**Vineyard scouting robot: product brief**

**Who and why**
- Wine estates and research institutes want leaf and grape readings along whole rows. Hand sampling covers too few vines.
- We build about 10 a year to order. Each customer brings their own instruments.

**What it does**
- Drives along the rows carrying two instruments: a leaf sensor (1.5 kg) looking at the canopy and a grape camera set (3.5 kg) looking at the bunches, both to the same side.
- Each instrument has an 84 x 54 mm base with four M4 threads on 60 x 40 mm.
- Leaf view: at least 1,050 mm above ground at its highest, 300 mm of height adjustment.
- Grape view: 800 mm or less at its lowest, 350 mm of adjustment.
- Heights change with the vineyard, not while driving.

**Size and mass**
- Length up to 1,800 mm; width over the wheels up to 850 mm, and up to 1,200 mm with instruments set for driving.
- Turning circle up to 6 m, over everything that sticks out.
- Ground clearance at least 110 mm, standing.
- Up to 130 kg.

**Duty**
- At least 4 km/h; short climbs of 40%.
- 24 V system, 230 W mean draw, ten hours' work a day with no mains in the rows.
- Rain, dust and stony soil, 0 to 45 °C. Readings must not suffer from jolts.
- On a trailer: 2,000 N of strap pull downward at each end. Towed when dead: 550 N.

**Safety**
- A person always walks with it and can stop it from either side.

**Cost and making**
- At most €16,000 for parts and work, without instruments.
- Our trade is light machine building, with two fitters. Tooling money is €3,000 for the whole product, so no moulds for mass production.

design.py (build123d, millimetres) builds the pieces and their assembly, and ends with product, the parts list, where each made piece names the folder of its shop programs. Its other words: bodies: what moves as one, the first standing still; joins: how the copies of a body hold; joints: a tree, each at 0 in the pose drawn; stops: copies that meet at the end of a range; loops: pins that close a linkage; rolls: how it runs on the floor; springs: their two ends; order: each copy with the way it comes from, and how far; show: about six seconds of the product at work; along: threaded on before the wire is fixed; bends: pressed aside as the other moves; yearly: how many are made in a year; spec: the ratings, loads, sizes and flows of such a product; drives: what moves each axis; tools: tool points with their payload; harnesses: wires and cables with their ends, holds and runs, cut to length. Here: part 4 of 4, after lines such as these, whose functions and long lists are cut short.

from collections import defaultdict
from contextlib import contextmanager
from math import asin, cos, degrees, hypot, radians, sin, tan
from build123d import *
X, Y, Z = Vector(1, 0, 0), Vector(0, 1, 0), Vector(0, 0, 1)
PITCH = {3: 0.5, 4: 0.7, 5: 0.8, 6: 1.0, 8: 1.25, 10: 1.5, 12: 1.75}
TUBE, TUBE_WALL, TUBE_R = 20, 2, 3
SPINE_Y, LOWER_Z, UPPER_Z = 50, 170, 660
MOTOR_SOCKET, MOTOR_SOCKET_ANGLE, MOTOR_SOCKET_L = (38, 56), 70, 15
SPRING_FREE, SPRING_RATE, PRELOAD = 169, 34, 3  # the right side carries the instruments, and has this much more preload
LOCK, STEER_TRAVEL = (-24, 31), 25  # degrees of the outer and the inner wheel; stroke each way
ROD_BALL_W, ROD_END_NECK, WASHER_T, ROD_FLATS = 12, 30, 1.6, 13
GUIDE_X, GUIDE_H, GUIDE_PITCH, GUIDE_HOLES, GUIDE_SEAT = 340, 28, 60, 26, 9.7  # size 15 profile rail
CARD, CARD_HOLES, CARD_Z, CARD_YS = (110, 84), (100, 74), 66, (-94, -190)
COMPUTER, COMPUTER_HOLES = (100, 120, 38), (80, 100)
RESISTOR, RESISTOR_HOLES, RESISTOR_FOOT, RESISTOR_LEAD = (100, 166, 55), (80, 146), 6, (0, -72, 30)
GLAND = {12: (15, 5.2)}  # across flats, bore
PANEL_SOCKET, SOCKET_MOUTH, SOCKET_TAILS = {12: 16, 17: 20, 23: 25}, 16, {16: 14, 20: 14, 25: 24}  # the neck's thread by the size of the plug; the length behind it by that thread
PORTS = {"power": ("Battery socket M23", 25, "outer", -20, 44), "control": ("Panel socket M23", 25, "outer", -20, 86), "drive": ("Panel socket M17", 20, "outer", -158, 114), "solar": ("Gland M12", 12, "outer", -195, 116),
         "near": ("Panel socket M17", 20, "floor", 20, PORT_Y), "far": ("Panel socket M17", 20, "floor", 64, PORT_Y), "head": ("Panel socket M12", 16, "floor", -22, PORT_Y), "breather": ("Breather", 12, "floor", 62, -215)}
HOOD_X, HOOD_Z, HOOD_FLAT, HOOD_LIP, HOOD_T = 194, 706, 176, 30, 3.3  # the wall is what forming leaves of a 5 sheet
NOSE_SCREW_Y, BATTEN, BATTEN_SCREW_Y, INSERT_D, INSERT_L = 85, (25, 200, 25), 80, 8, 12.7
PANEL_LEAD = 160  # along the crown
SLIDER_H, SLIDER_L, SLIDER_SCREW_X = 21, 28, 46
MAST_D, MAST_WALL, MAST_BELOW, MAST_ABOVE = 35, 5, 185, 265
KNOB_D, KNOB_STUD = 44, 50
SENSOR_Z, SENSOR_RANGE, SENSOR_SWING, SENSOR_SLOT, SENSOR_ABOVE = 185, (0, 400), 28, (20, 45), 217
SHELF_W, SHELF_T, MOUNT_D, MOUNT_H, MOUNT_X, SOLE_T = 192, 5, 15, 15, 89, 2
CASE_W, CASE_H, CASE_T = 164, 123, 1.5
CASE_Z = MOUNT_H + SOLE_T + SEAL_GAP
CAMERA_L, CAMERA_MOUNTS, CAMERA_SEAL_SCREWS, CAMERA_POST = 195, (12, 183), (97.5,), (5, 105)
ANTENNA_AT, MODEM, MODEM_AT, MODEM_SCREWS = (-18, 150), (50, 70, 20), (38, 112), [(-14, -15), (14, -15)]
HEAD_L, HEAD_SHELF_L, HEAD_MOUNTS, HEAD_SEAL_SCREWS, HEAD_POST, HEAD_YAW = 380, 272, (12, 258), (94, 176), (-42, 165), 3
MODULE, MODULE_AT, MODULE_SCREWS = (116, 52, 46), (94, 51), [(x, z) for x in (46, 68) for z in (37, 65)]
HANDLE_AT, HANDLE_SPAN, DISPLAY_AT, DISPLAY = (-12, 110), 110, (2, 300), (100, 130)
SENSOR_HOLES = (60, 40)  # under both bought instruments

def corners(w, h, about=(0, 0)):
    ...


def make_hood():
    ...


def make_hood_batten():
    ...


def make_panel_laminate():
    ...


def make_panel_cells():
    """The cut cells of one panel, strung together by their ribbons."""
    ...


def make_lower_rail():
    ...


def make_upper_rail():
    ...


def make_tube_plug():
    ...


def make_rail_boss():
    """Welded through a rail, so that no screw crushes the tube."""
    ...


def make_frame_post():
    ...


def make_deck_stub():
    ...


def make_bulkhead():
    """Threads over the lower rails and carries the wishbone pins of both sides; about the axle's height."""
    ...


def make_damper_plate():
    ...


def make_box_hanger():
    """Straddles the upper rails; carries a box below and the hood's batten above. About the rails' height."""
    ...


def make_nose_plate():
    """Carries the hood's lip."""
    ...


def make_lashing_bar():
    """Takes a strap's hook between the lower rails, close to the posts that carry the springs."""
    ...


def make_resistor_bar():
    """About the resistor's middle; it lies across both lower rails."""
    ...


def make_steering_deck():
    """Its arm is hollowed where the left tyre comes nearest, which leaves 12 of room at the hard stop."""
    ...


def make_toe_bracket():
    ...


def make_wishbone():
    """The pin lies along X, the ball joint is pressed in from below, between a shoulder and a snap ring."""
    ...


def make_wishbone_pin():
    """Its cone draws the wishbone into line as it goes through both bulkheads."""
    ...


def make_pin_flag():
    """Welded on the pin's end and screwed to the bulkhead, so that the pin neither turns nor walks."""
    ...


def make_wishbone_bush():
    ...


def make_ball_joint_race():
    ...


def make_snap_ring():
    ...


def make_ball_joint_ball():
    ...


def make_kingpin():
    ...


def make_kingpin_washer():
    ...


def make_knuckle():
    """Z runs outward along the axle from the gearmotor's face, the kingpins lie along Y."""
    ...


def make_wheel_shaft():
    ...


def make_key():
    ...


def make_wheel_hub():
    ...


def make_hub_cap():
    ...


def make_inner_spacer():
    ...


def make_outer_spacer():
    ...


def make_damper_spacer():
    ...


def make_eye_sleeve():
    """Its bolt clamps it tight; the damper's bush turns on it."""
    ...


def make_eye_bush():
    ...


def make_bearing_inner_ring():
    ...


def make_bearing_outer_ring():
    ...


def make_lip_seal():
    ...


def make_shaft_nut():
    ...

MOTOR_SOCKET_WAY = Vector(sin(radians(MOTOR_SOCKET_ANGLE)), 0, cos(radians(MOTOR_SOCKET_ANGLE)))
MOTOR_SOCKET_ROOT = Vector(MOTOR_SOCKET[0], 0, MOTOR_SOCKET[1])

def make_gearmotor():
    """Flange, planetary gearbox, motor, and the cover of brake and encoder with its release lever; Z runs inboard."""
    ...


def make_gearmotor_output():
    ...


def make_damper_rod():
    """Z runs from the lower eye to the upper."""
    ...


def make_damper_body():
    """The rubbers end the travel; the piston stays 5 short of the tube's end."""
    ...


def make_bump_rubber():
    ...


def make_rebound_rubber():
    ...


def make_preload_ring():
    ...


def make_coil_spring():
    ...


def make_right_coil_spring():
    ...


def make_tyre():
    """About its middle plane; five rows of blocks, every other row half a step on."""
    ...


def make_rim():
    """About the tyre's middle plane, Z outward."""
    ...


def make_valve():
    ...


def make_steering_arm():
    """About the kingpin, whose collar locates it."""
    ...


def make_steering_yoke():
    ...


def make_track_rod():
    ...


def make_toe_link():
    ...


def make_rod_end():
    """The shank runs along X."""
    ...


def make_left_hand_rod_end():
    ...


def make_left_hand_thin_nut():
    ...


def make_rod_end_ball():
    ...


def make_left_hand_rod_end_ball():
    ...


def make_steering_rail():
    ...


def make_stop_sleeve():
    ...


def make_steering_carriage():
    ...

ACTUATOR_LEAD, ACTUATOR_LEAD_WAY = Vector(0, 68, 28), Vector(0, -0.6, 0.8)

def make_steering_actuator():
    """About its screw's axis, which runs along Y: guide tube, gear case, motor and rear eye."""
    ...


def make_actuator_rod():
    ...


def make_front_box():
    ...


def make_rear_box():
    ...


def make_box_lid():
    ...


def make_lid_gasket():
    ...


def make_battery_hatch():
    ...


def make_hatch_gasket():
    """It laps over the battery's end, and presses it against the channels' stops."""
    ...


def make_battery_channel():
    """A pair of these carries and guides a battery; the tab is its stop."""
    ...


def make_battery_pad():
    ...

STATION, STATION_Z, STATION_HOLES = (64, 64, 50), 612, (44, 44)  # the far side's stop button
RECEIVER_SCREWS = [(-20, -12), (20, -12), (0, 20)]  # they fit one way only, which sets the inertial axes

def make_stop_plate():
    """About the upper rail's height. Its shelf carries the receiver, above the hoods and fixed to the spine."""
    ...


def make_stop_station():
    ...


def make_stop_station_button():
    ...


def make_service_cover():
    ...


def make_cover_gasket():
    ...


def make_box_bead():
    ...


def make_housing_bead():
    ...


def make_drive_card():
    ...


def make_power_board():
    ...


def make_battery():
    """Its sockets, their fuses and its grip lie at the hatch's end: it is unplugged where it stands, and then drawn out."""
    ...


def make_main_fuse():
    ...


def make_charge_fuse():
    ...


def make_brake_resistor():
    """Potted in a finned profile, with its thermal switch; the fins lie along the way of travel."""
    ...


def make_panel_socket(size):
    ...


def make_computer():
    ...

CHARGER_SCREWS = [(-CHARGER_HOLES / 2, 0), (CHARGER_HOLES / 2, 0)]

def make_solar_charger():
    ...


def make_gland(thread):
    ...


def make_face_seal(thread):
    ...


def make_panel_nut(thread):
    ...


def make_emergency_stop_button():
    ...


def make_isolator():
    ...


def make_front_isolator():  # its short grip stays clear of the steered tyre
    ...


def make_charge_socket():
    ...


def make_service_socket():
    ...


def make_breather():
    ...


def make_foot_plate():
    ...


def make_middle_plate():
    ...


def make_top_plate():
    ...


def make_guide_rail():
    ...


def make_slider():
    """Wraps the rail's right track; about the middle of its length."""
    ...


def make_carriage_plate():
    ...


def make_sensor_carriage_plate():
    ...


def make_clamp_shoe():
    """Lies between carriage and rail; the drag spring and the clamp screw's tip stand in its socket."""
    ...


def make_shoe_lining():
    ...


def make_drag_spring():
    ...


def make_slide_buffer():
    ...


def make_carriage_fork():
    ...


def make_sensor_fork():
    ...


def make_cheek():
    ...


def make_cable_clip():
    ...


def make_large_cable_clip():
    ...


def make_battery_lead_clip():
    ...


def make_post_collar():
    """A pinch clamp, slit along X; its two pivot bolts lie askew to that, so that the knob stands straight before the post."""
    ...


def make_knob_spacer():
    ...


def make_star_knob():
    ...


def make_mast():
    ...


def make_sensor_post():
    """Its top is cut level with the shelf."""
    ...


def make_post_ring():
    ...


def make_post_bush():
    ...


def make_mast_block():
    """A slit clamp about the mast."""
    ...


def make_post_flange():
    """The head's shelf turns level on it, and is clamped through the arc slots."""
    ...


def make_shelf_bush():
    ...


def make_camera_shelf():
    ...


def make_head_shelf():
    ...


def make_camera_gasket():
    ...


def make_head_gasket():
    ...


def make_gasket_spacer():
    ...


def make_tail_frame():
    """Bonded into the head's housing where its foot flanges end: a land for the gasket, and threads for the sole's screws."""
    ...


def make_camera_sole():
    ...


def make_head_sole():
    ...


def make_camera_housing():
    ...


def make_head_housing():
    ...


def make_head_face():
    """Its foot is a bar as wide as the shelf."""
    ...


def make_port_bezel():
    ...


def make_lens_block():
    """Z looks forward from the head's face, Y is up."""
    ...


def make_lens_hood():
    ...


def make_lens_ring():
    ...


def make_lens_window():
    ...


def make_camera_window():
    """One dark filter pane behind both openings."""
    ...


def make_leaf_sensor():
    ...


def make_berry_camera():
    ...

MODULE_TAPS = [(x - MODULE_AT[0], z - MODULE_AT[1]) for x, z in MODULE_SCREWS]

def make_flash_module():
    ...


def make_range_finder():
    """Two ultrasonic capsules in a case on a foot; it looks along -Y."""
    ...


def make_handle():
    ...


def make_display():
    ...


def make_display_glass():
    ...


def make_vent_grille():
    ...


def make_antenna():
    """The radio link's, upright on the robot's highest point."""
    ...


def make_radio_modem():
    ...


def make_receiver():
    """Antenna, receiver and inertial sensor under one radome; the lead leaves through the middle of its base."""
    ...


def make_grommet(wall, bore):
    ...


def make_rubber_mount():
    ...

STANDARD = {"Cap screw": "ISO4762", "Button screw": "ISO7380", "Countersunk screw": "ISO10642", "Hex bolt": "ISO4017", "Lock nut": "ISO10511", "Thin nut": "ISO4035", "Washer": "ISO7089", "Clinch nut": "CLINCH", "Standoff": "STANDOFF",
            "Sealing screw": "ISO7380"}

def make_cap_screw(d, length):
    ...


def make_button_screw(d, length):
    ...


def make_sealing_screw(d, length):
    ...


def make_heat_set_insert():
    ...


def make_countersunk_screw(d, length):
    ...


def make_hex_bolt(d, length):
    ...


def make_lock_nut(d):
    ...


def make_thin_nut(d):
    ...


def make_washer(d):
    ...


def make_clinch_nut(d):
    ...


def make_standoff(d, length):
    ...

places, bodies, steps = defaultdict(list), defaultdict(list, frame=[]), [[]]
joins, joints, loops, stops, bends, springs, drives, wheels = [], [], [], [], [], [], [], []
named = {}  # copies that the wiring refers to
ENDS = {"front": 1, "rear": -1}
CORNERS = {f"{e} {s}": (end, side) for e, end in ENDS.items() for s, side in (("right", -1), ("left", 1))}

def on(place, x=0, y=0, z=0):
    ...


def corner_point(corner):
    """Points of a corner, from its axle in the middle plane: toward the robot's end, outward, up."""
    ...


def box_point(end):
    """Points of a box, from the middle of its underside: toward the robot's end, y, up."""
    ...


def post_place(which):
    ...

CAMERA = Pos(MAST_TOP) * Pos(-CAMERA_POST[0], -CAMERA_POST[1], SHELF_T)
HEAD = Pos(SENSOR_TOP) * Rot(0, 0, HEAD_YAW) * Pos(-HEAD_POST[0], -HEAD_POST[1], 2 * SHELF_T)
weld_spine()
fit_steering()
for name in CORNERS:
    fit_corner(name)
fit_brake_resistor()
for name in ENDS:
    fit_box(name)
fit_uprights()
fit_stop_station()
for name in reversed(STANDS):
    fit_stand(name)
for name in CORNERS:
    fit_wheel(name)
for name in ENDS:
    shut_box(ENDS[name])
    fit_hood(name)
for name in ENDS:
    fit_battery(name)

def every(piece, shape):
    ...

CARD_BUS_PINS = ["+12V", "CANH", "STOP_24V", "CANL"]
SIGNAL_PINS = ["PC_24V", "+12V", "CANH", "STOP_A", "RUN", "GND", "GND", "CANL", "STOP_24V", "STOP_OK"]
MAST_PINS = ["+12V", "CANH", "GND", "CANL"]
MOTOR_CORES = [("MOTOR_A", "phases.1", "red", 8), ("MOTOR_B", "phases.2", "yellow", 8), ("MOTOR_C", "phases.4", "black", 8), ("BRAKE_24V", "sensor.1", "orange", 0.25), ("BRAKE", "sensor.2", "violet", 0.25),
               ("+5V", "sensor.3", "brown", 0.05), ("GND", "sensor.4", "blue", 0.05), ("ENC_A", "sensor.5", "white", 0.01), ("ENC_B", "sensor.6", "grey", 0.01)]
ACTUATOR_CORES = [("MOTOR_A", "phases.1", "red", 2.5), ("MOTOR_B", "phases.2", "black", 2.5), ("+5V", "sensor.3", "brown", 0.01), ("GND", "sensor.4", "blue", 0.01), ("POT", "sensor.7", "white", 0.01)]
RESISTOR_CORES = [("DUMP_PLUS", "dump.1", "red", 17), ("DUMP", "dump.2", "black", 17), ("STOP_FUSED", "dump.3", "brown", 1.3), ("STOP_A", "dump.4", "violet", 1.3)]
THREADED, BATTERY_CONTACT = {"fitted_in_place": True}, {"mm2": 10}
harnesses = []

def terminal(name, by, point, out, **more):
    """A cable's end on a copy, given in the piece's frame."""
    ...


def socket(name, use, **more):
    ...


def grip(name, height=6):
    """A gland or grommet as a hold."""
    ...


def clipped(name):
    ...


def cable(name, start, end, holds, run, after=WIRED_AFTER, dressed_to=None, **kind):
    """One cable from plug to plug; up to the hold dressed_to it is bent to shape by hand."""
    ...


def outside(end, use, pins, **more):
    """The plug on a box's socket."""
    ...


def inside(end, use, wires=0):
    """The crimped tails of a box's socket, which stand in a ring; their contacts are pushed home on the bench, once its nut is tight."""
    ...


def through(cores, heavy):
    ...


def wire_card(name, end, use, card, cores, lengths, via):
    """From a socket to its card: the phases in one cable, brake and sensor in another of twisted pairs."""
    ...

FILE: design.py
def wire_motor(corner, tail, drop):
    end, side = CORNERS[corner]
    p, q, far = box_point(end), corner_point(corner), side > 0
    use, y = "far" if far else "near", CARD_YS[far] - end * 30
    wire_card(f"{corner.capitalize()} motor tail", end, use, named["cards", end][far], MOTOR_CORES, tail, p(-4 + 14 * far, y + 12, 74))
    cable(f"{corner.capitalize()} motor cable", outside(end, use, 9), terminal(named["motor", corner], "M17 9", MOTOR_SOCKET_ROOT + MOTOR_SOCKET_WAY * MOTOR_SOCKET_L, MOTOR_SOCKET_WAY), {"clip": clipped(named["clip", corner])},
          [drop, "clip", 400, q(150, 45, 115), q(195, 95, 50)], kind="9x0.25 screened robot cable", d=9, cores=through(MOTOR_CORES, "AWG14"))  # a hybrid cable of three AWG14 and three twisted pairs


def wire_solar(which):
    end = ENDS[which]
    p, y = box_point(end), PORTS["solar"][3]
    cable(f"{which.title()} solar lead", socket(named["charger", end], "panel", **THREADED), terminal(named["panel", end], "Superseal 2", (HOOD_X + PANEL_LEAD, 0, HOOD_Z - 8), -Z),
          {"gland": grip(named["port", end, "solar"])}, [110, "gland", 360, p(142, y, 140), p(100, y + 5, 164), p(58, -140, 162), p(54, -50, 160)],
          kind="2x0.75 cable", d=5, cores=[["PV+", "1", "1", "red", 2.8], ["PV-", "2", "2", "black", 2.8]])


def wire_steering():
    p = box_point(1)
    wire_card("Steering tail", 1, "steering", named["cards", 1][2], ACTUATOR_CORES, (175, 195), p(5, -58, 84))
    cable("Steering cable", outside(1, "steering", 5), terminal("Steering actuator-1", "M12 5", ACTUATOR_LEAD, ACTUATOR_LEAD_WAY), {}, [135], kind="5x0.25 screened cable", d=5, cores=through(ACTUATOR_CORES, "0.5 mm2"))


def on_power_board(ref, **more):
    return {"board": "Power board-1", "ref": ref, "keyed": "by length and label", **more}


def rear_tail(name, ends, run, wires):
    """Single wires between two ends in the rear box."""
    a, b = ends
    harnesses.append({"name": name, "after": named["bench", -1], "ends": ends, "runs": [[a, *run, b]], "wires": wires})


def wire_resistor():
    rear_tail("Resistor tail", {"dump": on_power_board("J5"), "socket": inside(-1, "resistor", 4)}, [155],
              [[net, pin, f"socket.{k}", f"AWG{12 if amps > 2 else 16} silicone {colour}", amps] for k, (net, pin, colour, amps) in enumerate(RESISTOR_CORES, 1)])
    cable("Resistor lead", outside(-1, "resistor", 4), terminal("Brake resistor-1", "lead", RESISTOR_LEAD, Z), {}, [200], kind="4x4 silicone cable", d=11.5, cores=through(RESISTOR_CORES, "4 mm2"))


def wire_receiver():
    cable("Receiver tail", socket("Computer-1", "receiver"), inside(1, "receiver"), {}, [195], named["bench", 1], kind="USB cable", d=4, amps=0.2)
    cable("Receiver lead", outside(1, "receiver", 5), terminal("Receiver-1", "lead", (0, 0, 0), -Z), {"clip": clipped(named["clip", "receiver"])},
          [225, (108, 10, 555), (100, 68, 600), "clip", 90], kind="USB cable", d=5, amps=0.2)


def wire_battery(which, lengths):
    """A battery's leads run apart from the loom: behind the inner channel, through the isolator, and on to the power board or the trunk's socket."""
    end = ENDS[which]
    p, pack, name = box_point(end), named["battery", end], which.upper()
    ends = {"isolator": terminal(named["port", end, "isolator"], "ferrule", (0, 0, -30), -Z, pitch=12), "charger": socket(named["charger", end], "battery"),
            "outlet": inside(end, "power", 2) if end > 0 else on_power_board("J6", **BATTERY_CONTACT), "battery": socket(pack, "power", **BATTERY_CONTACT), "solar": socket(pack, "solar")}
    holds = {"fork": {"at": p(-22, -72, 108), "along": -Y}} | {f"clip{k}": clipped(clip) for k, clip in enumerate(named["lead clips", end], 1)}
    runs = [["fork", lengths["clip"], p(-45, -32, 96), p(-84, 0, 91), "clip1", 89, "clip2"], *(["clip2", lengths[to], p(-86, 212, 96), p(-55, 234, 112), to] for to in ("battery", "solar")),
            *(["fork", lengths[to], to] for to in ("isolator", "outlet", "charger"))]
    wires = [[f"{name}_PLUS", "battery.2", "isolator.1", "10 mm2 silicone red", 37], ["+24V", "isolator.2", "outlet.2", "10 mm2 silicone red", 37], ["GND", "battery.1", "outlet.1", "10 mm2 silicone black", 37],
             [f"{name}_SOLAR", "charger.1", "solar.2", "AWG20 silicone brown", 2], ["GND", "charger.2", "solar.1", "AWG20 silicone black", 2]]
    harnesses.append({"name": f"{which.title()} battery leads", "after": named["bench", end], "ends": ends, "holds": holds, "runs": runs, "wires": wires})


def wire_instruments():
    mast, post = post_place("mast"), post_place("sensor")
    bus = [[net, str(k), str(k), colour, amps] for k, (net, colour, amps) in enumerate(zip(MAST_PINS, ("red", "yellow", "black", "green"), (0.7, 0.05, 0.7, 0.05)), 1)]
    cable("Mast tail", on_power_board("J4"), inside(-1, "head"), {}, [70], named["bench", -1], kind="4x0.25 cable", d=4, cores=bus)
    cable("Mast cable", outside(-1, "head", 4), socket("Leaf sensor-1", "bus", **THREADED), {"clip": clipped(named["clip", "mast"]), "grommet": grip(named["grommet", "Camera"], 1)},
          [440, (-225, -70, 350), (-170, -130, 460), (-165, -148, 570), "clip", 670, on(mast, z=-MAST_BELOW), on(mast), "grommet", 80], "@camera sole", kind="4x0.25 screened robot cable", d=5, cores=bus)
    cable("Head tail", socket("Computer-1", "camera"), inside(1, "head"), {}, [135], named["bench", 1], kind="Cat6 flex", d=4, amps=0.3)
    cable("Head cable", outside(1, "head", 8), socket("Berry camera-1", "link", **THREADED), {"clip": clipped(named["clip", "sensor"]), "grommet": grip(named["grommet", "Head"], 1)},
          [480, (250, -60, 300), (215, -115, 200), "clip", 625, on(post, z=-MAST_BELOW), on(post), on(post, z=SENSOR_ABOVE - 30), "grommet", 95], "@head sole", kind="Cat6 flex", d=5, amps=0.3)
    cable("Modem lead", terminal("Radio modem-1", "lead", (0, -20, MODEM[2]), Z), socket("Leaf sensor-1", "through"), {}, [170], "Radio modem-1", kind="4x0.25 cable", d=4, cores=bus)
    cable("Antenna lead", terminal("Antenna-1", "lead", (0, 0, -9), -Z), socket("Radio modem-1", "antenna"), {}, [100], "Radio modem-1", kind="coax", d=2)
    case = lambda x, y, z: on(HEAD, x, y, CASE_Z + z)
    coil = [case(152 - 24 * sin(radians(a)), 10 + a / 15, 24 * cos(radians(a)) - 26) for a in range(0, 361, 45)]  # the flash lead's spare length hangs in one turn
    signals = lambda *nets: [[net, str(k), str(k), colour, 0.4] for k, (net, colour) in enumerate(zip(nets, ("red", "black", "white", "green")), 1)]
    cable("Flash lead", terminal("Flash module-1", "lead", (MODULE[0] / 2, 10, MODULE[2] / 2), X), socket("Berry camera-1", "flash", **THREADED), {"grommet": grip("Wall grommet-1", 1)},
          [375, case(200, -28, 45), case(200, -12, 2), *coil, case(120, 55, 16), "grommet", 150, case(55, 100, 24), case(40, 135, 24)], "Service socket-1", "grommet", kind="3x0.25 cable", d=4, cores=signals("FLASH_12V", "HEAD_GND", "TRIGGER"))
    cable("Range finder lead", terminal("Range finder-1", "lead", (18, -8, 40), Y), socket("Berry camera-1", "ranger", **THREADED), {"grommet": grip("Wall grommet-2", 1)},
          [180, case(34, 95, CASE_H + 28), "grommet", 130], "Service socket-1", kind="4x0.14 cable", d=4, cores=signals("HEAD_5V", "HEAD_GND", "PING", "ECHO"))
    cable("Service lead", terminal("Service socket-1", "lead", (0, 0, -14), -Z), socket("Berry camera-1", "service"), {}, [200], "Service socket-1", kind="4x0.14 screened cable", d=4, cores=signals("VBUS", "HEAD_GND", "D-", "D+"))
    cable("Display lead", terminal("Display-1", "lead", (0, -40, -12), -Z), socket("Berry camera-1", "display"), {}, [215], "Service socket-1", kind="4x0.14 cable", d=4, cores=signals("HEAD_5V", "HEAD_GND", "TX", "RX"))


def box_loom(which, ends, branches, wires, bus):
    """A box's loom runs under its lid, from the sockets of the drive and control trunks."""
    end = ENDS[which]
    p = box_point(end)
    ends |= {"drive": inside(end, "drive", len(DRIVE_CORES)), "control": inside(end, "control", len(CONTROL_CORES)), "stop": terminal(named["button", end], "ferrule", (0, 0, -36), -Z, pitch=8)}
    ends |= {f"{name}{k}": {"board": card, "ref": ref, "keyed": "by length and label"} for k, card in enumerate(named["cards", end], 1) for name, ref in (("card", "J1"), ("bus", "J4"))}
    holds = {f"fork{k}": {"at": p(5, y, 124), "along": -Y} for k, y in enumerate((-75, -150), 1)}
    runs = [["fork1", 76, "fork2"], *([a, length, b] for a, legs in branches.items() for b, length in legs.items())]
    harnesses.append({"name": f"{which.title()} loom", "after": named["bench", end], "ends": ends, "holds": holds, "runs": runs, "wires": wires, "cables": bus_chain("control", *bus)})


BUS_CORES = list(zip(CARD_BUS_PINS, ("orange", "yellow", "violet", "green"), (0.3, 0.05, 1.3, 0.05)))
# Cores of the three trunk cables: net, colour, wire in the boxes, amps, and the pins of the rear and the front loom that it reaches
POWER_CORES = [("GND", "black", "10 mm2", 37), ("+24V", "red", "10 mm2", 37)]
DRIVE_CORES = [("VM1", "orange", "AWG14", 8, ["feeds.1"], ["card1.2"]), ("GND", "blue", "AWG14", 8, ["feeds.6"], ["card1.1"]), ("VM2", "brown", "AWG14", 8, ["feeds.2"], ["card2.2"]), ("GND", "grey", "AWG14", 8, ["feeds.7"], ["card2.1"])]
CONTROL_CORES = [("VM5", "red", "AWG16", 2.5, ["feeds.5"], ["card3.2"]), ("GND", "black", "AWG16", 2.5, ["feeds.10"], ["card3.1"]),
                 ("PC_24V", "pink", "AWG22", 1.2, ["signals.1"], ["computer.1"]), ("GND", "blue", "AWG22", 1.2, ["signals.6"], ["computer.2"]),
                 ("RUN", "white", "AWG24", 0.01, ["signals.5"], ["computer.5"]), ("STOP_OK", "grey", "AWG24", 0.01, ["signals.10"], ["computer.6"]), ("STOP_LINK", "violet", "AWG22", 1.3, ["stop.2"], ["side.2"]),
                 *((net, colour, "AWG24", amps, [], []) for net, colour, amps in BUS_CORES)]


def bus_chain(*ends):
    """Two twisted pairs, from plug to plug."""
    rows = {"control": [net for net, *_ in CONTROL_CORES], "signals": SIGNAL_PINS, "computer": [None, None, "CANH", "CANL"]}
    cables = []
    for pair in zip(ends, ends[1:]):
        pins = [rows.get(end, CARD_BUS_PINS) for end in pair]
        cores = [[net, *(str(row.index(net) + 1) for row in pins), colour, amps] for net, colour, amps in BUS_CORES if net in pins[1]]
        cables.append({"kind": f"{len(cores)}x0.25 cable", "d": 4, "from": pair[0], "to": pair[1], "cores": cores})
    return cables


def wire_main():
    wires = {"rear": [], "front": []}
    for trunk, cores in (("drive", DRIVE_CORES), ("control", CONTROL_CORES)):
        for k, (net, colour, size, amps, *chains) in enumerate(cores, 1):
            for box, pins in zip(wires.values(), chains):
                box += [[net + ">VM" * (net.startswith("VM") and b.startswith("card")), a, b, f"{size} silicone {colour}", amps] for a, b in zip([f"{trunk}.{k}", *pins], pins)]
    wires["front"] += [[net, a, b, "AWG22 silicone violet", 1.3] for net, a, b in (("STOP_SIDE", "side.1", "stop.1"), ("STOP_24V", "stop.2", "bus2.3"))]
    wires["rear"].append(["STOP_A", "signals.4", "stop.1", "AWG22 silicone violet", 1.3])
    for k in (1, 2):
        wires["rear"] += [[f"VM{k + 2}>VM", f"feeds.{k + 2}", f"card{k}.2", "AWG14 silicone red", 8], ["GND", f"feeds.{k + 7}", f"card{k}.1", "AWG14 silicone black", 8]]
    box_loom("rear", {"feeds": on_power_board("J2"), "signals": on_power_board("J3")},
             {"fork1": {"control": 105, "card1": 95, "bus1": 135}, "fork2": {"drive": 90, "feeds": 95, "signals": 105, "card2": 115, "bus2": 155, "stop": 175}}, wires["rear"], ("bus1", "bus2", "signals"))
    box_loom("front", {"computer": socket("Computer-1", "bus"), "side": inside(1, "stop", 2)},
             {"fork1": {"control": 105, "side": 110, "card1": 85, "bus1": 140, "card3": 90, "bus3": 135}, "fork2": {"drive": 90, "card2": 105, "bus2": 135, "computer": 85, "stop": 175}}, wires["front"], ("bus3", "bus1", "bus2", "computer"))
    rear_tail("Power tail", {"socket": inside(-1, "power", 2), "inlet": on_power_board("J1", **BATTERY_CONTACT)}, [80],
              [[net, f"socket.{k}", f"inlet.{k}", f"{size} silicone {colour}", amps] for k, (net, colour, size, amps) in enumerate(POWER_CORES, 1)])
    rear_tail("Charge tail", {"socket": terminal("Charge socket-1", "solder", (0, 0, -14), -Z, pitch=5), "inlet": on_power_board("J7")}, [85],
              [["SOCKET", "socket.1", "inlet.2", "AWG16 silicone brown", 8], ["GND", "socket.2", "inlet.1", "AWG16 silicone black", 8]])


def wire_trunks():
    """Power, drive and control run from outer wall to outer wall, tied between the upper rails."""
    near, far = named["upper rails"]
    cores = lambda table: [[net, str(k), str(k), colour, amps] for k, (net, colour, _, amps, *_) in enumerate(table, 1)]

    def tied(rail, xs, y, z):
        holds = {f"tie{k}": {"tie": rail, "at": (x, y, z), "along": X} for k, x in enumerate(xs)}
        return holds, ["tie0", *(step for k in range(1, len(xs)) for step in (xs[k] - xs[k - 1] + 1, f"tie{k}"))]

    holds, run = tied(near, (-380, -130, 130, 380), TUBE / 2 + 7.4 - SPINE_Y, UPPER_Z - 9)
    cable("Power trunk", *(outside(end, "power", 2, amps=50, **BATTERY_CONTACT) for end in (-1, 1)), holds, [300, (-535, -22, 590), *run, 300, (535, -22, 590)], kind="2x10 cable", d=14.1, cores=cores(POWER_CORES))
    holds, run = tied(near, (-320, -145, 145, 320), TUBE / 2 + 5.4 - SPINE_Y, UPPER_Z + 4)
    cable("Control trunk", *(outside(end, "control", "12 angled", exit=Z) for end in (-1, 1)), holds, [178, *run, 178], kind="12x0.5 screened cable", d=10, cores=cores(CONTROL_CORES))
    holds, run = tied(far, (-380, -160, 160, 380), SPINE_Y - TUBE / 2 - 5.1, UPPER_Z - 8)
    bow = lambda end: [(end * 545, -115, 605), (end * 545, -20, 625), (end * 480, 28, 648)][::-end]
    cable("Drive trunk", *(outside(end, "drive", 4, amps=20) for end in (-1, 1)), holds, [400, *bow(-1), *run, 400, *bow(1)], kind="4x2.5 cable", d=9.6, cores=cores(DRIVE_CORES))
    cable("Stop lead", outside(1, "stop", 4), terminal("Stop station-1", "lead", (-STATION[0] / 2, -18, 10), -X), {}, [165],
          kind="2x0.5 cable", d=5, cores=[["STOP_SIDE", "1", "1", "brown", 1.3], ["STOP_LINK", "2", "2", "blue", 1.3]])


wire_motor("front right", (185, 185), 210)
wire_motor("front left", (300, 305), 190)
wire_motor("rear right", (135, 135), 210)
wire_motor("rear left", (240, 245), 190)
wire_steering()
wire_main()
wire_battery("rear", {"clip": 170, "battery": 180, "solar": 155, "isolator": 180, "outlet": 85, "charger": 170})
wire_battery("front", {"clip": 170, "battery": 180, "solar": 210, "isolator": 170, "outlet": 135, "charger": 170})
wire_resistor()
wire_receiver()
wire_trunks()
for name in ENDS:
    wire_solar(name)
wire_instruments()


# ---------------------------------------------------------------- what is made and what is bought

STAINLESS, PLATE, SHEET, PROFILE = "stainless steel 304", "aluminium 6061-T6", "aluminium 5052-H32", "aluminium 6063-T6"
MADE = {
    (STAINLESS, "stainless steel"): ["Lower rail", "Upper rail", "Rail boss", "Frame post", "Deck stub", "Bulkhead", "Damper plate", "Box hanger", "Nose plate", "Lashing bar", "Resistor bar", "Steering deck", "Toe bracket", "Steering arm", "Steering yoke", "Wishbone pin", "Pin flag"],
    ("stainless steel 303", "stainless steel"): ["Kingpin", "Inner spacer", "Outer spacer", "Damper spacer", "Eye sleeve"],
    ("steel C45", "zinc steel"): ["Wheel shaft"],
    ("aluminium 7075-T6", "aluminium"): ["Wheel hub"],
    (PLATE, "aluminium"): ["Track rod", "Toe link", "Mast", "Sensor post", "Post flange", "Post ring", "Clamp shoe", "Tail frame", "Lens ring"],
    (PLATE, "#e6e7e8 aluminium"): ["Foot plate", "Middle plate", "Top plate", "Carriage plate", "Sensor carriage plate", "Cheek", "Post collar", "Mast block", "Camera shelf", "Head shelf"],
    (SHEET, "#e6e7e8 aluminium"): ["Carriage fork", "Sensor fork", "Camera sole", "Head sole", "Battery channel", "Stop plate"],
    (PROFILE, "#77726b aluminium"): ["Guide rail"],
    (PLATE, "#1d1c1e aluminium"): ["Wishbone", "Knuckle", "Hub cap", "Head face", "Lens block", "Lens hood", "Port bezel"],
    (SHEET, "white paint"): ["Front box", "Rear box", "Box lid", "Service cover", "Battery hatch", "Camera housing", "Head housing"],
    ("ASA", "white plastic"): ["Hood", "Hood batten"],
    ("foam", "black rubber"): ["Lid gasket", "Cover gasket", "Hatch gasket", "Camera gasket", "Head gasket"],  # closed-cell EPDM
    ("FR4", "green"): ["Drive card", "Power board"],
}


def thread(male, d, start, end, pitch=None):
    return {"male": male, "d": d, "pitch": pitch or PITCH[d], "from": start, "to": end}


def tapped(d, points, depth, z=0):
    return [thread(False, d, (*p, z), (*p, z + depth)) for p in points]


def neck(d, length):
    return [thread(True, d, (0, 0, 0), (0, 0, -length), 1.5 if d in PANEL_THREADS else PITCH[d])]


def bought(what, material, finish, grams, threads=None):
    return {"bought": what, "material": material, "finish": finish, "grams": grams, **({"threads": threads} if threads else {})}


WHEEL = "wheel 18x6-9: block-tread tyre on a polished rim, with valve"
GEARMOTOR = "brushless gear motor 24 V 200 W, 26 N m at 59 rpm (50:1), IP65, with M17 socket, RS-485 magnetic encoder and spring-applied brake with latching hand release"
DAMPER = f"coil-over damper, 325 between eyes, 30 stroke, with bump and rebound rubbers, preload ring and a spring of {SPRING_RATE} N/mm, {SPRING_FREE} free"
ACTUATOR = "linear actuator 24 V 60 W 1000 N, 50 stroke, self-locking, with limit switches, potentiometer, EMC filter and M12 socket, IP66"
GUIDE = "profile rail guide size 15, stainless, 200 long, with two sealed carriages"
UNIBALL, ROD_END = "spherical plain bearing GE12, stainless, PTFE lined", "rod end M8, stainless, PTFE lined"
PANEL, SCREEN = "flexible solar panel 50 W 18 V, 687 x 414, with rear lead", "panel display 5 inch 5 V 2 W"
PANEL_THREADS = (12, 16, 20, 22, 25, 32)
STOP_STATION = "emergency stop button in a case, twist release, 1 NC 24 V 3 A, with lead, IP67"
BOUGHT = {
    "Tyre": bought(WHEEL, "rubber", "black rubber", 3200),
    "Rim": bought(WHEEL, "aluminium", "polished aluminium", 1300),
    "Valve": bought(WHEEL, "rubber EPDM", "black rubber", 10),
    "Gearmotor": bought(GEARMOTOR, "aluminium", "black paint", 2800),
    "Gearmotor output": bought(GEARMOTOR, "steel", "steel", 110),
    "Bearing inner ring": {"bought": "BEARING 6204"},
    "Bearing outer ring": {"bought": "BEARING 6204"},
    "Lip seal": bought("shaft seal DIN 3760 28x40x7 NBR", "rubber NBR", "black rubber", 8),
    "Shaft nut": bought("self-locking bearing nut KM4, M20x1", "steel", "zinc steel", 19, [thread(False, 20, (0, 0, 0), (0, 0, 6), 1)]),
    "Key": bought("parallel key DIN 6885 A 6x6x20", "steel", "steel", 5),
    "Wishbone bush": bought("flanged polymer bush 10x12x12", "acetal (POM)", "dark grey plastic", 1),
    "Ball joint race": bought(UNIBALL, "stainless steel", "stainless steel", 8),
    "Ball joint ball": bought(UNIBALL, "stainless steel", "stainless steel", 9),
    "Snap ring": {**bought("snap ring SB 22 for a bore, stainless", "stainless steel", "stainless steel", 1), "flexible": True},
    "Kingpin washer": bought("thick washer 8.4 x 16 x 3, stainless", "stainless steel", "stainless steel", 3),
    "Rod end": bought(ROD_END, "stainless steel", "stainless steel", 30, [thread(True, 8, (18, 0, 0), (ROD_END_NECK + 12, 0, 0))]),
    "Rod end ball": bought(ROD_END, "stainless steel", "stainless steel", 10),
    "Left-hand rod end": bought("left-hand " + ROD_END, "stainless steel", "stainless steel", 30, [thread(True, 8, (18, 0, 0), (ROD_END_NECK + 12, 0, 0))]),
    "Left-hand rod end ball": bought("left-hand " + ROD_END, "stainless steel", "stainless steel", 10),
    "Left-hand thin nut": bought("thin nut M8, left-hand, stainless", "stainless steel", "stainless steel", 3, tapped(8, [(0, 0)], 4)),
    "Damper body": bought(DAMPER, "aluminium", "black paint", 350),
    "Damper rod": bought(DAMPER, "steel", "blackened steel", 170),
    **{piece: bought(DAMPER, "spring steel", "black paint", 510) for piece in ("Coil spring", "Right coil spring")},
    "Preload ring": bought(DAMPER, "aluminium", "black paint", 9),
    "Bump rubber": bought(DAMPER, "polyurethane rubber", "black rubber", 9),
    "Rebound rubber": bought(DAMPER, "rubber NBR", "black rubber", 2),
    "Eye bush": bought("polymer bush 14x16 for a 24 damper eye", "acetal (POM)", "dark grey plastic", 2),
    "Heat-set insert": bought("heat-set insert M6 x 12.7, knurled 8.7, for an 8 hole", "brass", "brass", 3, tapped(6, [(0, 0)], -INSERT_L)),
    "Steering actuator": bought(ACTUATOR, "aluminium", "aluminium", 800),
    "Actuator rod": bought(ACTUATOR, "stainless steel", "stainless steel", 130),
    "Steering rail": bought(GUIDE, "stainless steel", "stainless steel", 290),
    "Steering carriage": bought(GUIDE, "stainless steel", "stainless steel", 180, tapped(4, corners(GUIDE_HOLES, GUIDE_HOLES), -5, GUIDE_H)),
    "Stop sleeve": bought("spacer 4.3 x 7 x 5, stainless", "stainless steel", "stainless steel", 1),
    "Battery": bought("lithium-ion battery 25.2 V 40 Ah (7S12P, NMC 18650), 50 A, with BMS protection for parallel use, thermistor, and a fuse holder behind each socket", "ABS", "dark grey plastic", 5800),
    "Battery pad": bought("self-adhesive foam tape 38 x 1.5 with a sliding film", "foam", "black rubber", 2),
    "Main fuse": bought("maxi blade fuse 40 A 58 V", "PA6", "#e07b1c plastic", 6),
    "Charge fuse": bought("mini blade fuse 5 A 58 V", "PA6", "#c8a165 plastic", 1),
    "Brake resistor": bought("finned braking resistor 1.8 ohm 200 W, 550 W for a minute, with a 120 C NC thermal switch and a plugged lead, IP65", "aluminium", "#1d1c1e aluminium", 1050),
    "Battery socket M23": bought("M23 panel socket with two touch-proof 50 A crimp contacts for 10 mm2, IP67", "zinc", "nickel", 55, neck(PANEL_SOCKET[23], 9)),
    "Stop station": bought(STOP_STATION, "PC", "#e0b81c plastic", 110, tapped(4, corners(*STATION_HOLES), 8)),
    "Stop station button": bought(STOP_STATION, "PC", "#c4161c plastic", 20),
    **{f"Panel socket M{size}": bought(f"M{size} panel socket with crimp contacts, IP67", "zinc", "nickel", 2 * size, neck(d, 9)) for size, d in PANEL_SOCKET.items()},
    **{piece: bought("polyurethane sealant", "polyurethane rubber", "white rubber", 3) for piece in ("Box bead", "Housing bead")},
    "Tube plug": bought("ribbed end plug for a 20 x 2 square tube", "HDPE", "black plastic", 2),
    "Computer": bought("fanless computer 24 V 15 W with CAN, digital I/O, USB and PoE", "aluminium", "dark grey paint", 550, tapped(4, corners(*COMPUTER_HOLES), 8)),
    "Solar charger": bought("boost MPPT solar charge controller 24 V 60 W for 7S lithium-ion, potted", "aluminium", "#2a5caa paint", 150, tapped(4, CHARGER_SCREWS, 8)),
    "Receiver": bought("GNSS receiver with built-in antenna and inertial sensor, USB 5 V 1 W, with an M12 lead, IP67", "ASA", "dark grey plastic", 140, tapped(4, RECEIVER_SCREWS, 9)),
    "Radio modem": bought("radio modem, CAN, 12 V 1 W", "aluminium", "dark grey paint", 90, tapped(4, MODEM_SCREWS, 8)),
    "Antenna": bought("radio antenna 32 x 40 on an M12 neck, with an SMA lead, IP67", "ASA", "black plastic", 35, neck(12, 9)),
    "Emergency stop button": bought("emergency stop button 22 mm, twist release, 1 NC 24 V 3 A, IP67", "PC", "#c4161c plastic", 45, neck(22, 14)),
    "Isolator": bought("battery isolator switch 48 V 63 A, IP67", "PA6-GF30", "black plastic", 130, neck(32, 10)),
    "Front isolator": bought("battery isolator switch 48 V 63 A with a short grip, IP67", "PA6-GF30", "black plastic", 110, neck(32, 10)),
    "Charge socket": bought("charging socket 2-pole 30 V 10 A with cap, IP67", "PA6", "black plastic", 15, neck(16, 9)),
    "Service socket": bought("USB service socket with cap, IP67", "PA6", "black plastic", 10, neck(16, 9)),
    "Breather": bought("membrane vent M12, IP68", "PA6", "black plastic", 3, neck(12, 8)),
    **{f"Gland M{d}": bought(f"cable gland M{d}x1.5, IP68", "PA6", "black plastic", d // 2, neck(d, 8)) for d in GLAND},
    **{f"Panel nut M{d}": bought(f"panel nut M{d}x1.5", "PA6", "black plastic", d // 8, [thread(False, d, (0, 0, 0), (0, 0, 4), 1.5)]) for d in PANEL_THREADS},
    **{f"Face seal M{d}": bought(f"flat sealing washer M{d}, EPDM", "rubber EPDM", "black rubber", 0.2) for d in PANEL_THREADS},
    "Panel laminate": {**bought(PANEL, "PET", "white plastic", 600), "flexible": True},
    "Panel cells": bought(PANEL, "silicon", "#474b54 plastic", 250),
    "Slider": bought("linear plain bearing block for a 10 mm round track, with polymer liner", "aluminium", "aluminium", 28, [thread(False, 6, (SLIDER_SCREW_X, SLIDER_H, 0), (SLIDER_SCREW_X, SLIDER_H - 12, 0))]),
    "Star knob": bought("star knob clamp screw M8x50, stainless stud", "PA6-GF30", "black plastic", 35, neck(8, KNOB_STUD)),
    "Knob spacer": bought("spacer 8.4 x 15 x 12, stainless", "stainless steel", "stainless steel", 11),
    "Gasket spacer": bought("spacer 4.3 x 7 x 2, stainless", "stainless steel", "stainless steel", 0.4),
    "Shoe lining": bought("friction pad 24 x 18 x 2, NBR 80 Shore", "rubber NBR", "black rubber", 1),
    "Drag spring": bought("stack of 8 disc springs DIN 2093 B 8 in series, 4.4 free, 140 N when flat, stainless", "stainless steel", "stainless steel", 0.7),
    "Slide buffer": bought("rubber buffer 16 x 7 for an M5 screw", "rubber EPDM", "black rubber", 2),
    "Shelf bush": bought("flanged polymer bush 20x24x11", "acetal (POM)", "dark grey plastic", 3),
    "Rubber mount": bought("anti-vibration mount 14x15, M4 stud and M4 bush", "rubber EPDM", "black rubber", 6, neck(4, SHELF_T) + tapped(4, [(0, 0)], -6, MOUNT_H)),
    "Cable clip": bought("P-clip for a 5 cable, M4", "PA6", "black plastic", 1),
    "Large cable clip": bought("P-clip for a 9 cable, M4", "PA6", "black plastic", 2),
    "Battery lead clip": bought("P-clip for a 12 cable, M4", "PA6", "black plastic", 2),
    "Post bush": bought("ribbed end bush for a 35 x 5 tube", "HDPE", "grey plastic", 3),
    "Sole grommet": bought("grommet for a 10 hole and a 5 cable", "rubber EPDM", "black rubber", 1),
    "Wall grommet": bought("grommet for a 10 hole and a 4 cable", "rubber EPDM", "black rubber", 1),
    "Leaf sensor": bought("chlorophyll fluorescence sensor with camera 12 V 6 W, CAN", "aluminium", "black paint", 650, tapped(4, corners(*SENSOR_HOLES), 8)),
    "Berry camera": bought("colour and fluorescence smart camera, PoE 12 W", "aluminium", "black paint", 700, tapped(4, corners(*SENSOR_HOLES), 8)),
    "Flash module": bought("LED excitation flash module 12 V 4 W, IP65", "aluminium", "#2b2827 paint", 380, tapped(4, MODULE_TAPS, 10)),
    "Range finder": bought("ultrasonic range finder 5 V 0.1 W on a foot", "aluminium", "grey paint", 45),
    "Camera window": bought("filter glass pane 134 x 94 x 3", "glass", "#10101c plastic", 95),
    "Lens window": bought("filter glass disc 70 x 3", "glass", "#08080c plastic", 29),
    "Display": bought(SCREEN, "ASA", "grey plastic", 140),
    "Display glass": bought(SCREEN, "glass", "#dfe3e4 plastic", 18),
    "Handle": bought("bow handle 110, M6", "PA6-GF30", "black plastic", 45, tapped(6, [(0, -HANDLE_SPAN / 2), (0, HANDLE_SPAN / 2)], 13)),
    "Vent grille": bought("filter vent grille 84 x 52", "ASA", "grey plastic", 20),

    **{piece: {"bought": f"{code} {piece.partition(',')[0].split()[-1]}", "finish": "stainless steel"} for piece in places for kind, code in STANDARD.items() if piece.startswith(kind)},
}

if __name__ == "__main__":
    assembly = Compound(children=[
        *every("Lower rail", make_lower_rail()),  # Lower rail
        *every("Deck stub", make_deck_stub()),  # Deck stub
        *every("Steering deck", make_steering_deck()),  # Steering deck
        *every("Bulkhead", make_bulkhead()),  # Bulkhead
        *every("Frame post", make_frame_post()),  # Frame post
        *every("Damper plate", make_damper_plate()),  # Damper plate
        *every("Toe bracket", make_toe_bracket()),  # Toe bracket
        *every("Upper rail", make_upper_rail()),  # Upper rail
        *every("Rail boss", make_rail_boss()),  # Rail boss
        *every("Box hanger", make_box_hanger()),  # Box hanger
        *every("Nose plate", make_nose_plate()),  # Nose plate
        *every("Lashing bar", make_lashing_bar()),  # Lashing bar
        *every("Resistor bar", make_resistor_bar()),  # Resistor bar
        *every("Tube plug", make_tube_plug()),  # Tube plug
        *every("Steering rail", make_steering_rail()),  # Steering rail
        *every("Steering carriage", make_steering_carriage()),  # Steering carriage
        *every("Stop sleeve", make_stop_sleeve()),  # Stop sleeve
        *every("Steering actuator", make_steering_actuator()),  # Steering actuator
        *every("Actuator rod", make_actuator_rod()),  # Actuator rod
        *every("Steering yoke", make_steering_yoke()),  # Steering yoke
        *every("Knuckle", make_knuckle()),  # Knuckle
        *every("Lip seal", make_lip_seal()),  # Lip seal
        *every("Bearing inner ring", make_bearing_inner_ring()),  # Bearing inner ring
        *every("Bearing outer ring", make_bearing_outer_ring()),  # Bearing outer ring
        *every("Outer spacer", make_outer_spacer()),  # Outer spacer
        *every("Inner spacer", make_inner_spacer()),  # Inner spacer
        *every("Wheel shaft", make_wheel_shaft()),  # Wheel shaft
        *every("Shaft nut", make_shaft_nut()),  # Shaft nut
        *every("Key", make_key()),  # Key
        *every("Gearmotor", make_gearmotor()),  # Gearmotor
        *every("Gearmotor output", make_gearmotor_output()),  # Gearmotor output
        *every("Steering arm", make_steering_arm()),  # Steering arm
        *every("Kingpin", make_kingpin()),  # Kingpin
        *every("Wishbone", make_wishbone()),  # Wishbone
        *every("Ball joint race", make_ball_joint_race()),  # Ball joint race
        *every("Ball joint ball", make_ball_joint_ball()),  # Ball joint ball
        *every("Snap ring", make_snap_ring()),  # Snap ring
        *every("Wishbone bush", make_wishbone_bush()),  # Wishbone bush
        *every("Kingpin washer", make_kingpin_washer()),  # Kingpin washer
        *every("Wheel hub", make_wheel_hub()),  # Wheel hub
        *every("Wishbone pin", make_wishbone_pin()),  # Wishbone pin
        *every("Pin flag", make_pin_flag()),  # Pin flag
        *every("Damper body", make_damper_body()),  # Damper body
        *every("Damper rod", make_damper_rod()),  # Damper rod
        *every("Bump rubber", make_bump_rubber()),  # Bump rubber
        *every("Rebound rubber", make_rebound_rubber()),  # Rebound rubber
        *every("Right coil spring", make_right_coil_spring()),  # Right coil spring
        *every("Preload ring", make_preload_ring()),  # Preload ring
        *every("Eye bush", make_eye_bush()),  # Eye bush
        *every("Eye sleeve", make_eye_sleeve()),  # Eye sleeve
        *every("Damper spacer", make_damper_spacer()),  # Damper spacer
        *every("Track rod", make_track_rod()),  # Track rod
        *every("Rod end", make_rod_end()),  # Rod end
        *every("Rod end ball", make_rod_end_ball()),  # Rod end ball
        *every("Left-hand rod end", make_left_hand_rod_end()),  # Left-hand rod end
        *every("Left-hand rod end ball", make_left_hand_rod_end_ball()),  # Left-hand rod end ball
        *every("Left-hand thin nut", make_left_hand_thin_nut()),  # Left-hand thin nut
        *every("Large cable clip", make_large_cable_clip()),  # Large cable clip
        *every("Coil spring", make_coil_spring()),  # Coil spring
        *every("Toe link", make_toe_link()),  # Toe link
        *every("Front box", make_front_box()),  # Front box
        *every("Box bead", make_box_bead()),  # Box bead
        *every("Battery channel", make_battery_channel()),  # Battery channel
        *every("Battery pad", make_battery_pad()),  # Battery pad
        *every("Battery lead clip", make_battery_lead_clip()),  # Battery lead clip
        *every("Battery socket M23", make_panel_socket(23)),  # Battery socket M23
        *every("Drive card", make_drive_card()),  # Drive card
        *every("Breather", make_breather()),  # Breather
        *every("Solar charger", make_solar_charger()),  # Solar charger
        *every("Computer", make_computer()),  # Computer
        *every("Brake resistor", make_brake_resistor()),  # Brake resistor
        *every("Cover gasket", make_cover_gasket()),  # Cover gasket
        *every("Service cover", make_service_cover()),  # Service cover
        *every("Emergency stop button", make_emergency_stop_button()),  # Emergency stop button
        *every("Rear box", make_rear_box()),  # Rear box
        *every("Charge socket", make_charge_socket()),  # Charge socket
        *every("Isolator", make_isolator()),  # Isolator
        *every("Front isolator", make_front_isolator()),  # Front isolator
        *every("Power board", make_power_board()),  # Power board
        *every("Foot plate", make_foot_plate()),  # Foot plate
        *every("Middle plate", make_middle_plate()),  # Middle plate
        *every("Guide rail", make_guide_rail()),  # Guide rail
        *every("Top plate", make_top_plate()),  # Top plate
        *every("Stop plate", make_stop_plate()),  # Stop plate
        *every("Stop station", make_stop_station()),  # Stop station
        *every("Stop station button", make_stop_station_button()),  # Stop station button
        *every("Slide buffer", make_slide_buffer()),  # Slide buffer
        *every("Carriage plate", make_carriage_plate()),  # Carriage plate
        *every("Sensor carriage plate", make_sensor_carriage_plate()),  # Sensor carriage plate
        *every("Slider", make_slider()),  # Slider
        *every("Sensor fork", make_sensor_fork()),  # Sensor fork
        *every("Clamp shoe", make_clamp_shoe()),  # Clamp shoe
        *every("Shoe lining", make_shoe_lining()),  # Shoe lining
        *every("Cheek", make_cheek()),  # Cheek
        *every("Cable clip", make_cable_clip()),  # Cable clip
        *every("Drag spring", make_drag_spring()),  # Drag spring
        *every("Star knob", make_star_knob()),  # Star knob
        *every("Sensor post", make_sensor_post()),  # Sensor post
        *every("Post flange", make_post_flange()),  # Post flange
        *every("Post ring", make_post_ring()),  # Post ring
        *every("Post collar", make_post_collar()),  # Post collar
        *every("Post bush", make_post_bush()),  # Post bush
        *every("Knob spacer", make_knob_spacer()),  # Knob spacer
        *every("Head shelf", make_head_shelf()),  # Head shelf
        *every("Shelf bush", make_shelf_bush()),  # Shelf bush
        *every("Rubber mount", make_rubber_mount()),  # Rubber mount
        *every("Head sole", make_head_sole()),  # Head sole
        *every("Sole grommet", make_grommet(SOLE_T, 5.2)),  # Sole grommet
        *every("Berry camera", make_berry_camera()),  # Berry camera
        *every("Head gasket", make_head_gasket()),  # Head gasket
        *every("Gasket spacer", make_gasket_spacer()),  # Gasket spacer
        *every("Head housing", make_head_housing()),  # Head housing
        *every("Housing bead", make_housing_bead()),  # Housing bead
        *every("Tail frame", make_tail_frame()),  # Tail frame
        *every("Head face", make_head_face()),  # Head face
        *every("Lens block", make_lens_block()),  # Lens block
        *every("Flash module", make_flash_module()),  # Flash module
        *every("Lens window", make_lens_window()),  # Lens window
        *every("Lens hood", make_lens_hood()),  # Lens hood
        *every("Lens ring", make_lens_ring()),  # Lens ring
        *every("Range finder", make_range_finder()),  # Range finder
        *every("Wall grommet", make_grommet(CASE_T, 4.2)),  # Wall grommet
        *every("Handle", make_handle()),  # Handle
        *every("Display", make_display()),  # Display
        *every("Display glass", make_display_glass()),  # Display glass
        *every("Vent grille", make_vent_grille()),  # Vent grille
        *every("Service socket", make_service_socket()),  # Service socket
        *every("Carriage fork", make_carriage_fork()),  # Carriage fork
        *every("Mast", make_mast()),  # Mast
        *every("Mast block", make_mast_block()),  # Mast block
        *every("Camera shelf", make_camera_shelf()),  # Camera shelf
        *every("Camera sole", make_camera_sole()),  # Camera sole
        *every("Leaf sensor", make_leaf_sensor()),  # Leaf sensor
        *every("Camera gasket", make_camera_gasket()),  # Camera gasket
        *every("Camera housing", make_camera_housing()),  # Camera housing
        *every("Camera window", make_camera_window()),  # Camera window
        *every("Port bezel", make_port_bezel()),  # Port bezel
        *every("Antenna", make_antenna()),  # Antenna
        *every("Radio modem", make_radio_modem()),  # Radio modem
        *every("Receiver", make_receiver()),  # Receiver
        *every("Tyre", make_tyre()),  # Tyre
        *every("Rim", make_rim()),  # Rim
        *every("Valve", make_valve()),  # Valve
        *every("Hub cap", make_hub_cap()),  # Hub cap
        *every("Lid gasket", make_lid_gasket()),  # Lid gasket
        *every("Box lid", make_box_lid()),  # Box lid
        *every("Hood", make_hood()),  # Hood
        *every("Hood batten", make_hood_batten()),  # Hood batten
        *every("Heat-set insert", make_heat_set_insert()),  # Heat-set insert
        *every("Panel laminate", make_panel_laminate()),  # Panel laminate
        *every("Panel cells", make_panel_cells()),  # Panel cells
        *every("Battery", make_battery()),  # Battery
        *every("Main fuse", make_main_fuse()),  # Main fuse
        *every("Charge fuse", make_charge_fuse()),  # Charge fuse
        *every("Battery hatch", make_battery_hatch()),  # Battery hatch
        *every("Hatch gasket", make_hatch_gasket()),  # Hatch gasket
        *every("Button screw M3x6, thread lock", make_button_screw(3, 6)),  # Button screw M3x6, thread lock
        *every("Button screw M4x10, nylon patch", make_button_screw(4, 10)),  # Button screw M4x10, nylon patch
        *every("Button screw M4x10, thread lock", make_button_screw(4, 10)),  # Button screw M4x10, thread lock
        *every("Button screw M4x12", make_button_screw(4, 12)),  # Button screw M4x12
        *every("Button screw M4x8, nylon patch", make_button_screw(4, 8)),  # Button screw M4x8, nylon patch
        *every("Button screw M4x8, thread lock", make_button_screw(4, 8)),  # Button screw M4x8, thread lock
        *every("Button screw M5x12, thread lock", make_button_screw(5, 12)),  # Button screw M5x12, thread lock
        *every("Button screw M5x20, thread lock", make_button_screw(5, 20)),  # Button screw M5x20, thread lock
        *every("Button screw M6x12, nylon patch", make_button_screw(6, 12)),  # Button screw M6x12, nylon patch
        *every("Button screw M6x12, thread lock", make_button_screw(6, 12)),  # Button screw M6x12, thread lock
        *every("Button screw M6x14, thread lock", make_button_screw(6, 14)),  # Button screw M6x14, thread lock
        *every("Button screw M6x16, nylon patch", make_button_screw(6, 16)),  # Button screw M6x16, nylon patch
        *every("Button screw M6x16, thread lock", make_button_screw(6, 16)),  # Button screw M6x16, thread lock
        *every("Button screw M6x25", make_button_screw(6, 25)),  # Button screw M6x25
        *every("Button screw M8x20, thread lock", make_button_screw(8, 20)),  # Button screw M8x20, thread lock
        *every("Button screw M8x25, thread lock", make_button_screw(8, 25)),  # Button screw M8x25, thread lock
        *every("Button screw M8x30", make_button_screw(8, 30)),  # Button screw M8x30
        *every("Button screw M8x35", make_button_screw(8, 35)),  # Button screw M8x35
        *every("Cap screw M4x10, thread lock", make_cap_screw(4, 10)),  # Cap screw M4x10, thread lock
        *every("Cap screw M4x16, thread lock", make_cap_screw(4, 16)),  # Cap screw M4x16, thread lock
        *every("Cap screw M4x20, thread lock", make_cap_screw(4, 20)),  # Cap screw M4x20, thread lock
        *every("Cap screw M5x12, nylon patch", make_cap_screw(5, 12)),  # Cap screw M5x12, nylon patch
        *every("Cap screw M5x5, thread lock", make_cap_screw(5, 5)),  # Cap screw M5x5, thread lock
        *every("Cap screw M6x10, thread lock", make_cap_screw(6, 10)),  # Cap screw M6x10, thread lock
        *every("Cap screw M6x20, thread lock", make_cap_screw(6, 20)),  # Cap screw M6x20, thread lock
        *every("Cap screw M6x40, thread lock", make_cap_screw(6, 40)),  # Cap screw M6x40, thread lock
        *every("Cap screw M8x50, thread lock", make_cap_screw(8, 50)),  # Cap screw M8x50, thread lock
        *every("Cap screw M8x60", make_cap_screw(8, 60)),  # Cap screw M8x60
        *every("Cap screw M8x75", make_cap_screw(8, 75)),  # Cap screw M8x75
        *every("Clinch nut M6", make_clinch_nut(6)),  # Clinch nut M6
        *every("Countersunk screw M6x20, thread lock", make_countersunk_screw(6, 20)),  # Countersunk screw M6x20, thread lock
        *every("Face seal M12", make_face_seal(12)),  # Face seal M12
        *every("Face seal M16", make_face_seal(16)),  # Face seal M16
        *every("Face seal M20", make_face_seal(20)),  # Face seal M20
        *every("Face seal M22", make_face_seal(22)),  # Face seal M22
        *every("Face seal M25", make_face_seal(25)),  # Face seal M25
        *every("Face seal M32", make_face_seal(32)),  # Face seal M32
        *every("Gland M12", make_gland(12)),  # Gland M12
        *every("Hex bolt M10x20, thread lock", make_hex_bolt(10, 20)),  # Hex bolt M10x20, thread lock
        *every("Hex bolt M10x25, nylon patch", make_hex_bolt(10, 25)),  # Hex bolt M10x25, nylon patch
        *every("Lock nut M4", make_lock_nut(4)),  # Lock nut M4
        *every("Lock nut M6", make_lock_nut(6)),  # Lock nut M6
        *every("Lock nut M8", make_lock_nut(8)),  # Lock nut M8
        *every("Panel nut M12", make_panel_nut(12)),  # Panel nut M12
        *every("Panel nut M16", make_panel_nut(16)),  # Panel nut M16
        *every("Panel nut M20", make_panel_nut(20)),  # Panel nut M20
        *every("Panel nut M22", make_panel_nut(22)),  # Panel nut M22
        *every("Panel nut M25", make_panel_nut(25)),  # Panel nut M25
        *every("Panel nut M32", make_panel_nut(32)),  # Panel nut M32
        *every("Panel socket M12", make_panel_socket(12)),  # Panel socket M12
        *every("Panel socket M17", make_panel_socket(17)),  # Panel socket M17
        *every("Panel socket M23", make_panel_socket(23)),  # Panel socket M23
        *every("Sealing screw M4x12, thread lock", make_sealing_screw(4, 12)),  # Sealing screw M4x12, thread lock
        *every("Sealing screw M4x18, thread lock", make_sealing_screw(4, 18)),  # Sealing screw M4x18, thread lock
        *every("Sealing screw M4x8, thread lock", make_sealing_screw(4, 8)),  # Sealing screw M4x8, thread lock
        *every("Sealing screw M6x12, nylon patch", make_sealing_screw(6, 12)),  # Sealing screw M6x12, nylon patch
        *every("Standoff M3x8", make_standoff(3, 8)),  # Standoff M3x8
        *every("Standoff M4x16", make_standoff(4, 16)),  # Standoff M4x16
        *every("Standoff M4x4", make_standoff(4, 4)),  # Standoff M4x4
        *every("Thin nut M8", make_thin_nut(8)),  # Thin nut M8
        *every("Washer M10", make_washer(10)),  # Washer M10
        *every("Washer M5", make_washer(5)),  # Washer M5
        *every("Washer M6", make_washer(6)),  # Washer M6
        *every("Washer M8", make_washer(8)),  # Washer M8
    ])

product = {
    "name": "Vineyard scouting robot",
    "yearly": 10,
    "pieces": {**{piece: {"folder": piece.lower().replace(" ", "_"), "material": material, "finish": finish} for (material, finish), pieces in MADE.items() for piece in pieces}, **BOUGHT},
    "bodies": bodies,
    "joins": joins,
    "joints": joints,
    "loops": loops,
    "stops": stops,
    "bends": bends,
    "springs": springs,
    "drives": drives,
    "rolls": {"along": [1, 0, 0], "wheels": wheels},
    "tools": [{"on": "Camera shelf-1", "at": on(CAMERA, 0, CAMERA_L / 4), "payload_kg": 1.5}, {"on": "Head shelf-1", "at": on(HEAD, 0, HEAD_SHELF_L / 2), "payload_kg": 3.5}],
    "order": steps[0],
    "harnesses": harnesses,
    "show": [
        {"move": {"sensor slide": 300, "mast slide": -200}, "seconds": 1.2},
        {"move": {"roll": 700}, "seconds": 1.6},
        {"move": {"steering": STEER_TRAVEL, "sensor pan": -15, "mast reach": 15, "mast tilt": -15}, "seconds": 0.8},
        {"move": {"steering": -STEER_TRAVEL, "sensor pan": 0, "mast reach": 0, "mast tilt": 0}, "seconds": 1},
        {"move": {"steering": 0, "sensor slide": 0, "mast slide": 0}, "seconds": 1},
        {"move": {"roll": 0, "mast aim": 90}, "seconds": 1.4},
    ],
    # The batteries alone give over 8 hours at 230 W; the ten hours take 30 W from the panels.
    # Lashed to a trailer, each bar takes a hand ratchet strap; a tow rope pulls the robot up its steepest slope.
    "spec": {"grams": 100000, "volts": 24, "watts": 230, "run_hours": 10, "use": "outdoor, vehicle", "celsius": [0, 45],
             "loads": [*({"on": f"Lashing bar-{k}", "newtons": 2000, "way": [0, 0, -1]} for k in (1, 2)), {"on": "Nose plate-1", "newtons": 550, "way": [1, 0, 0]}]},
}
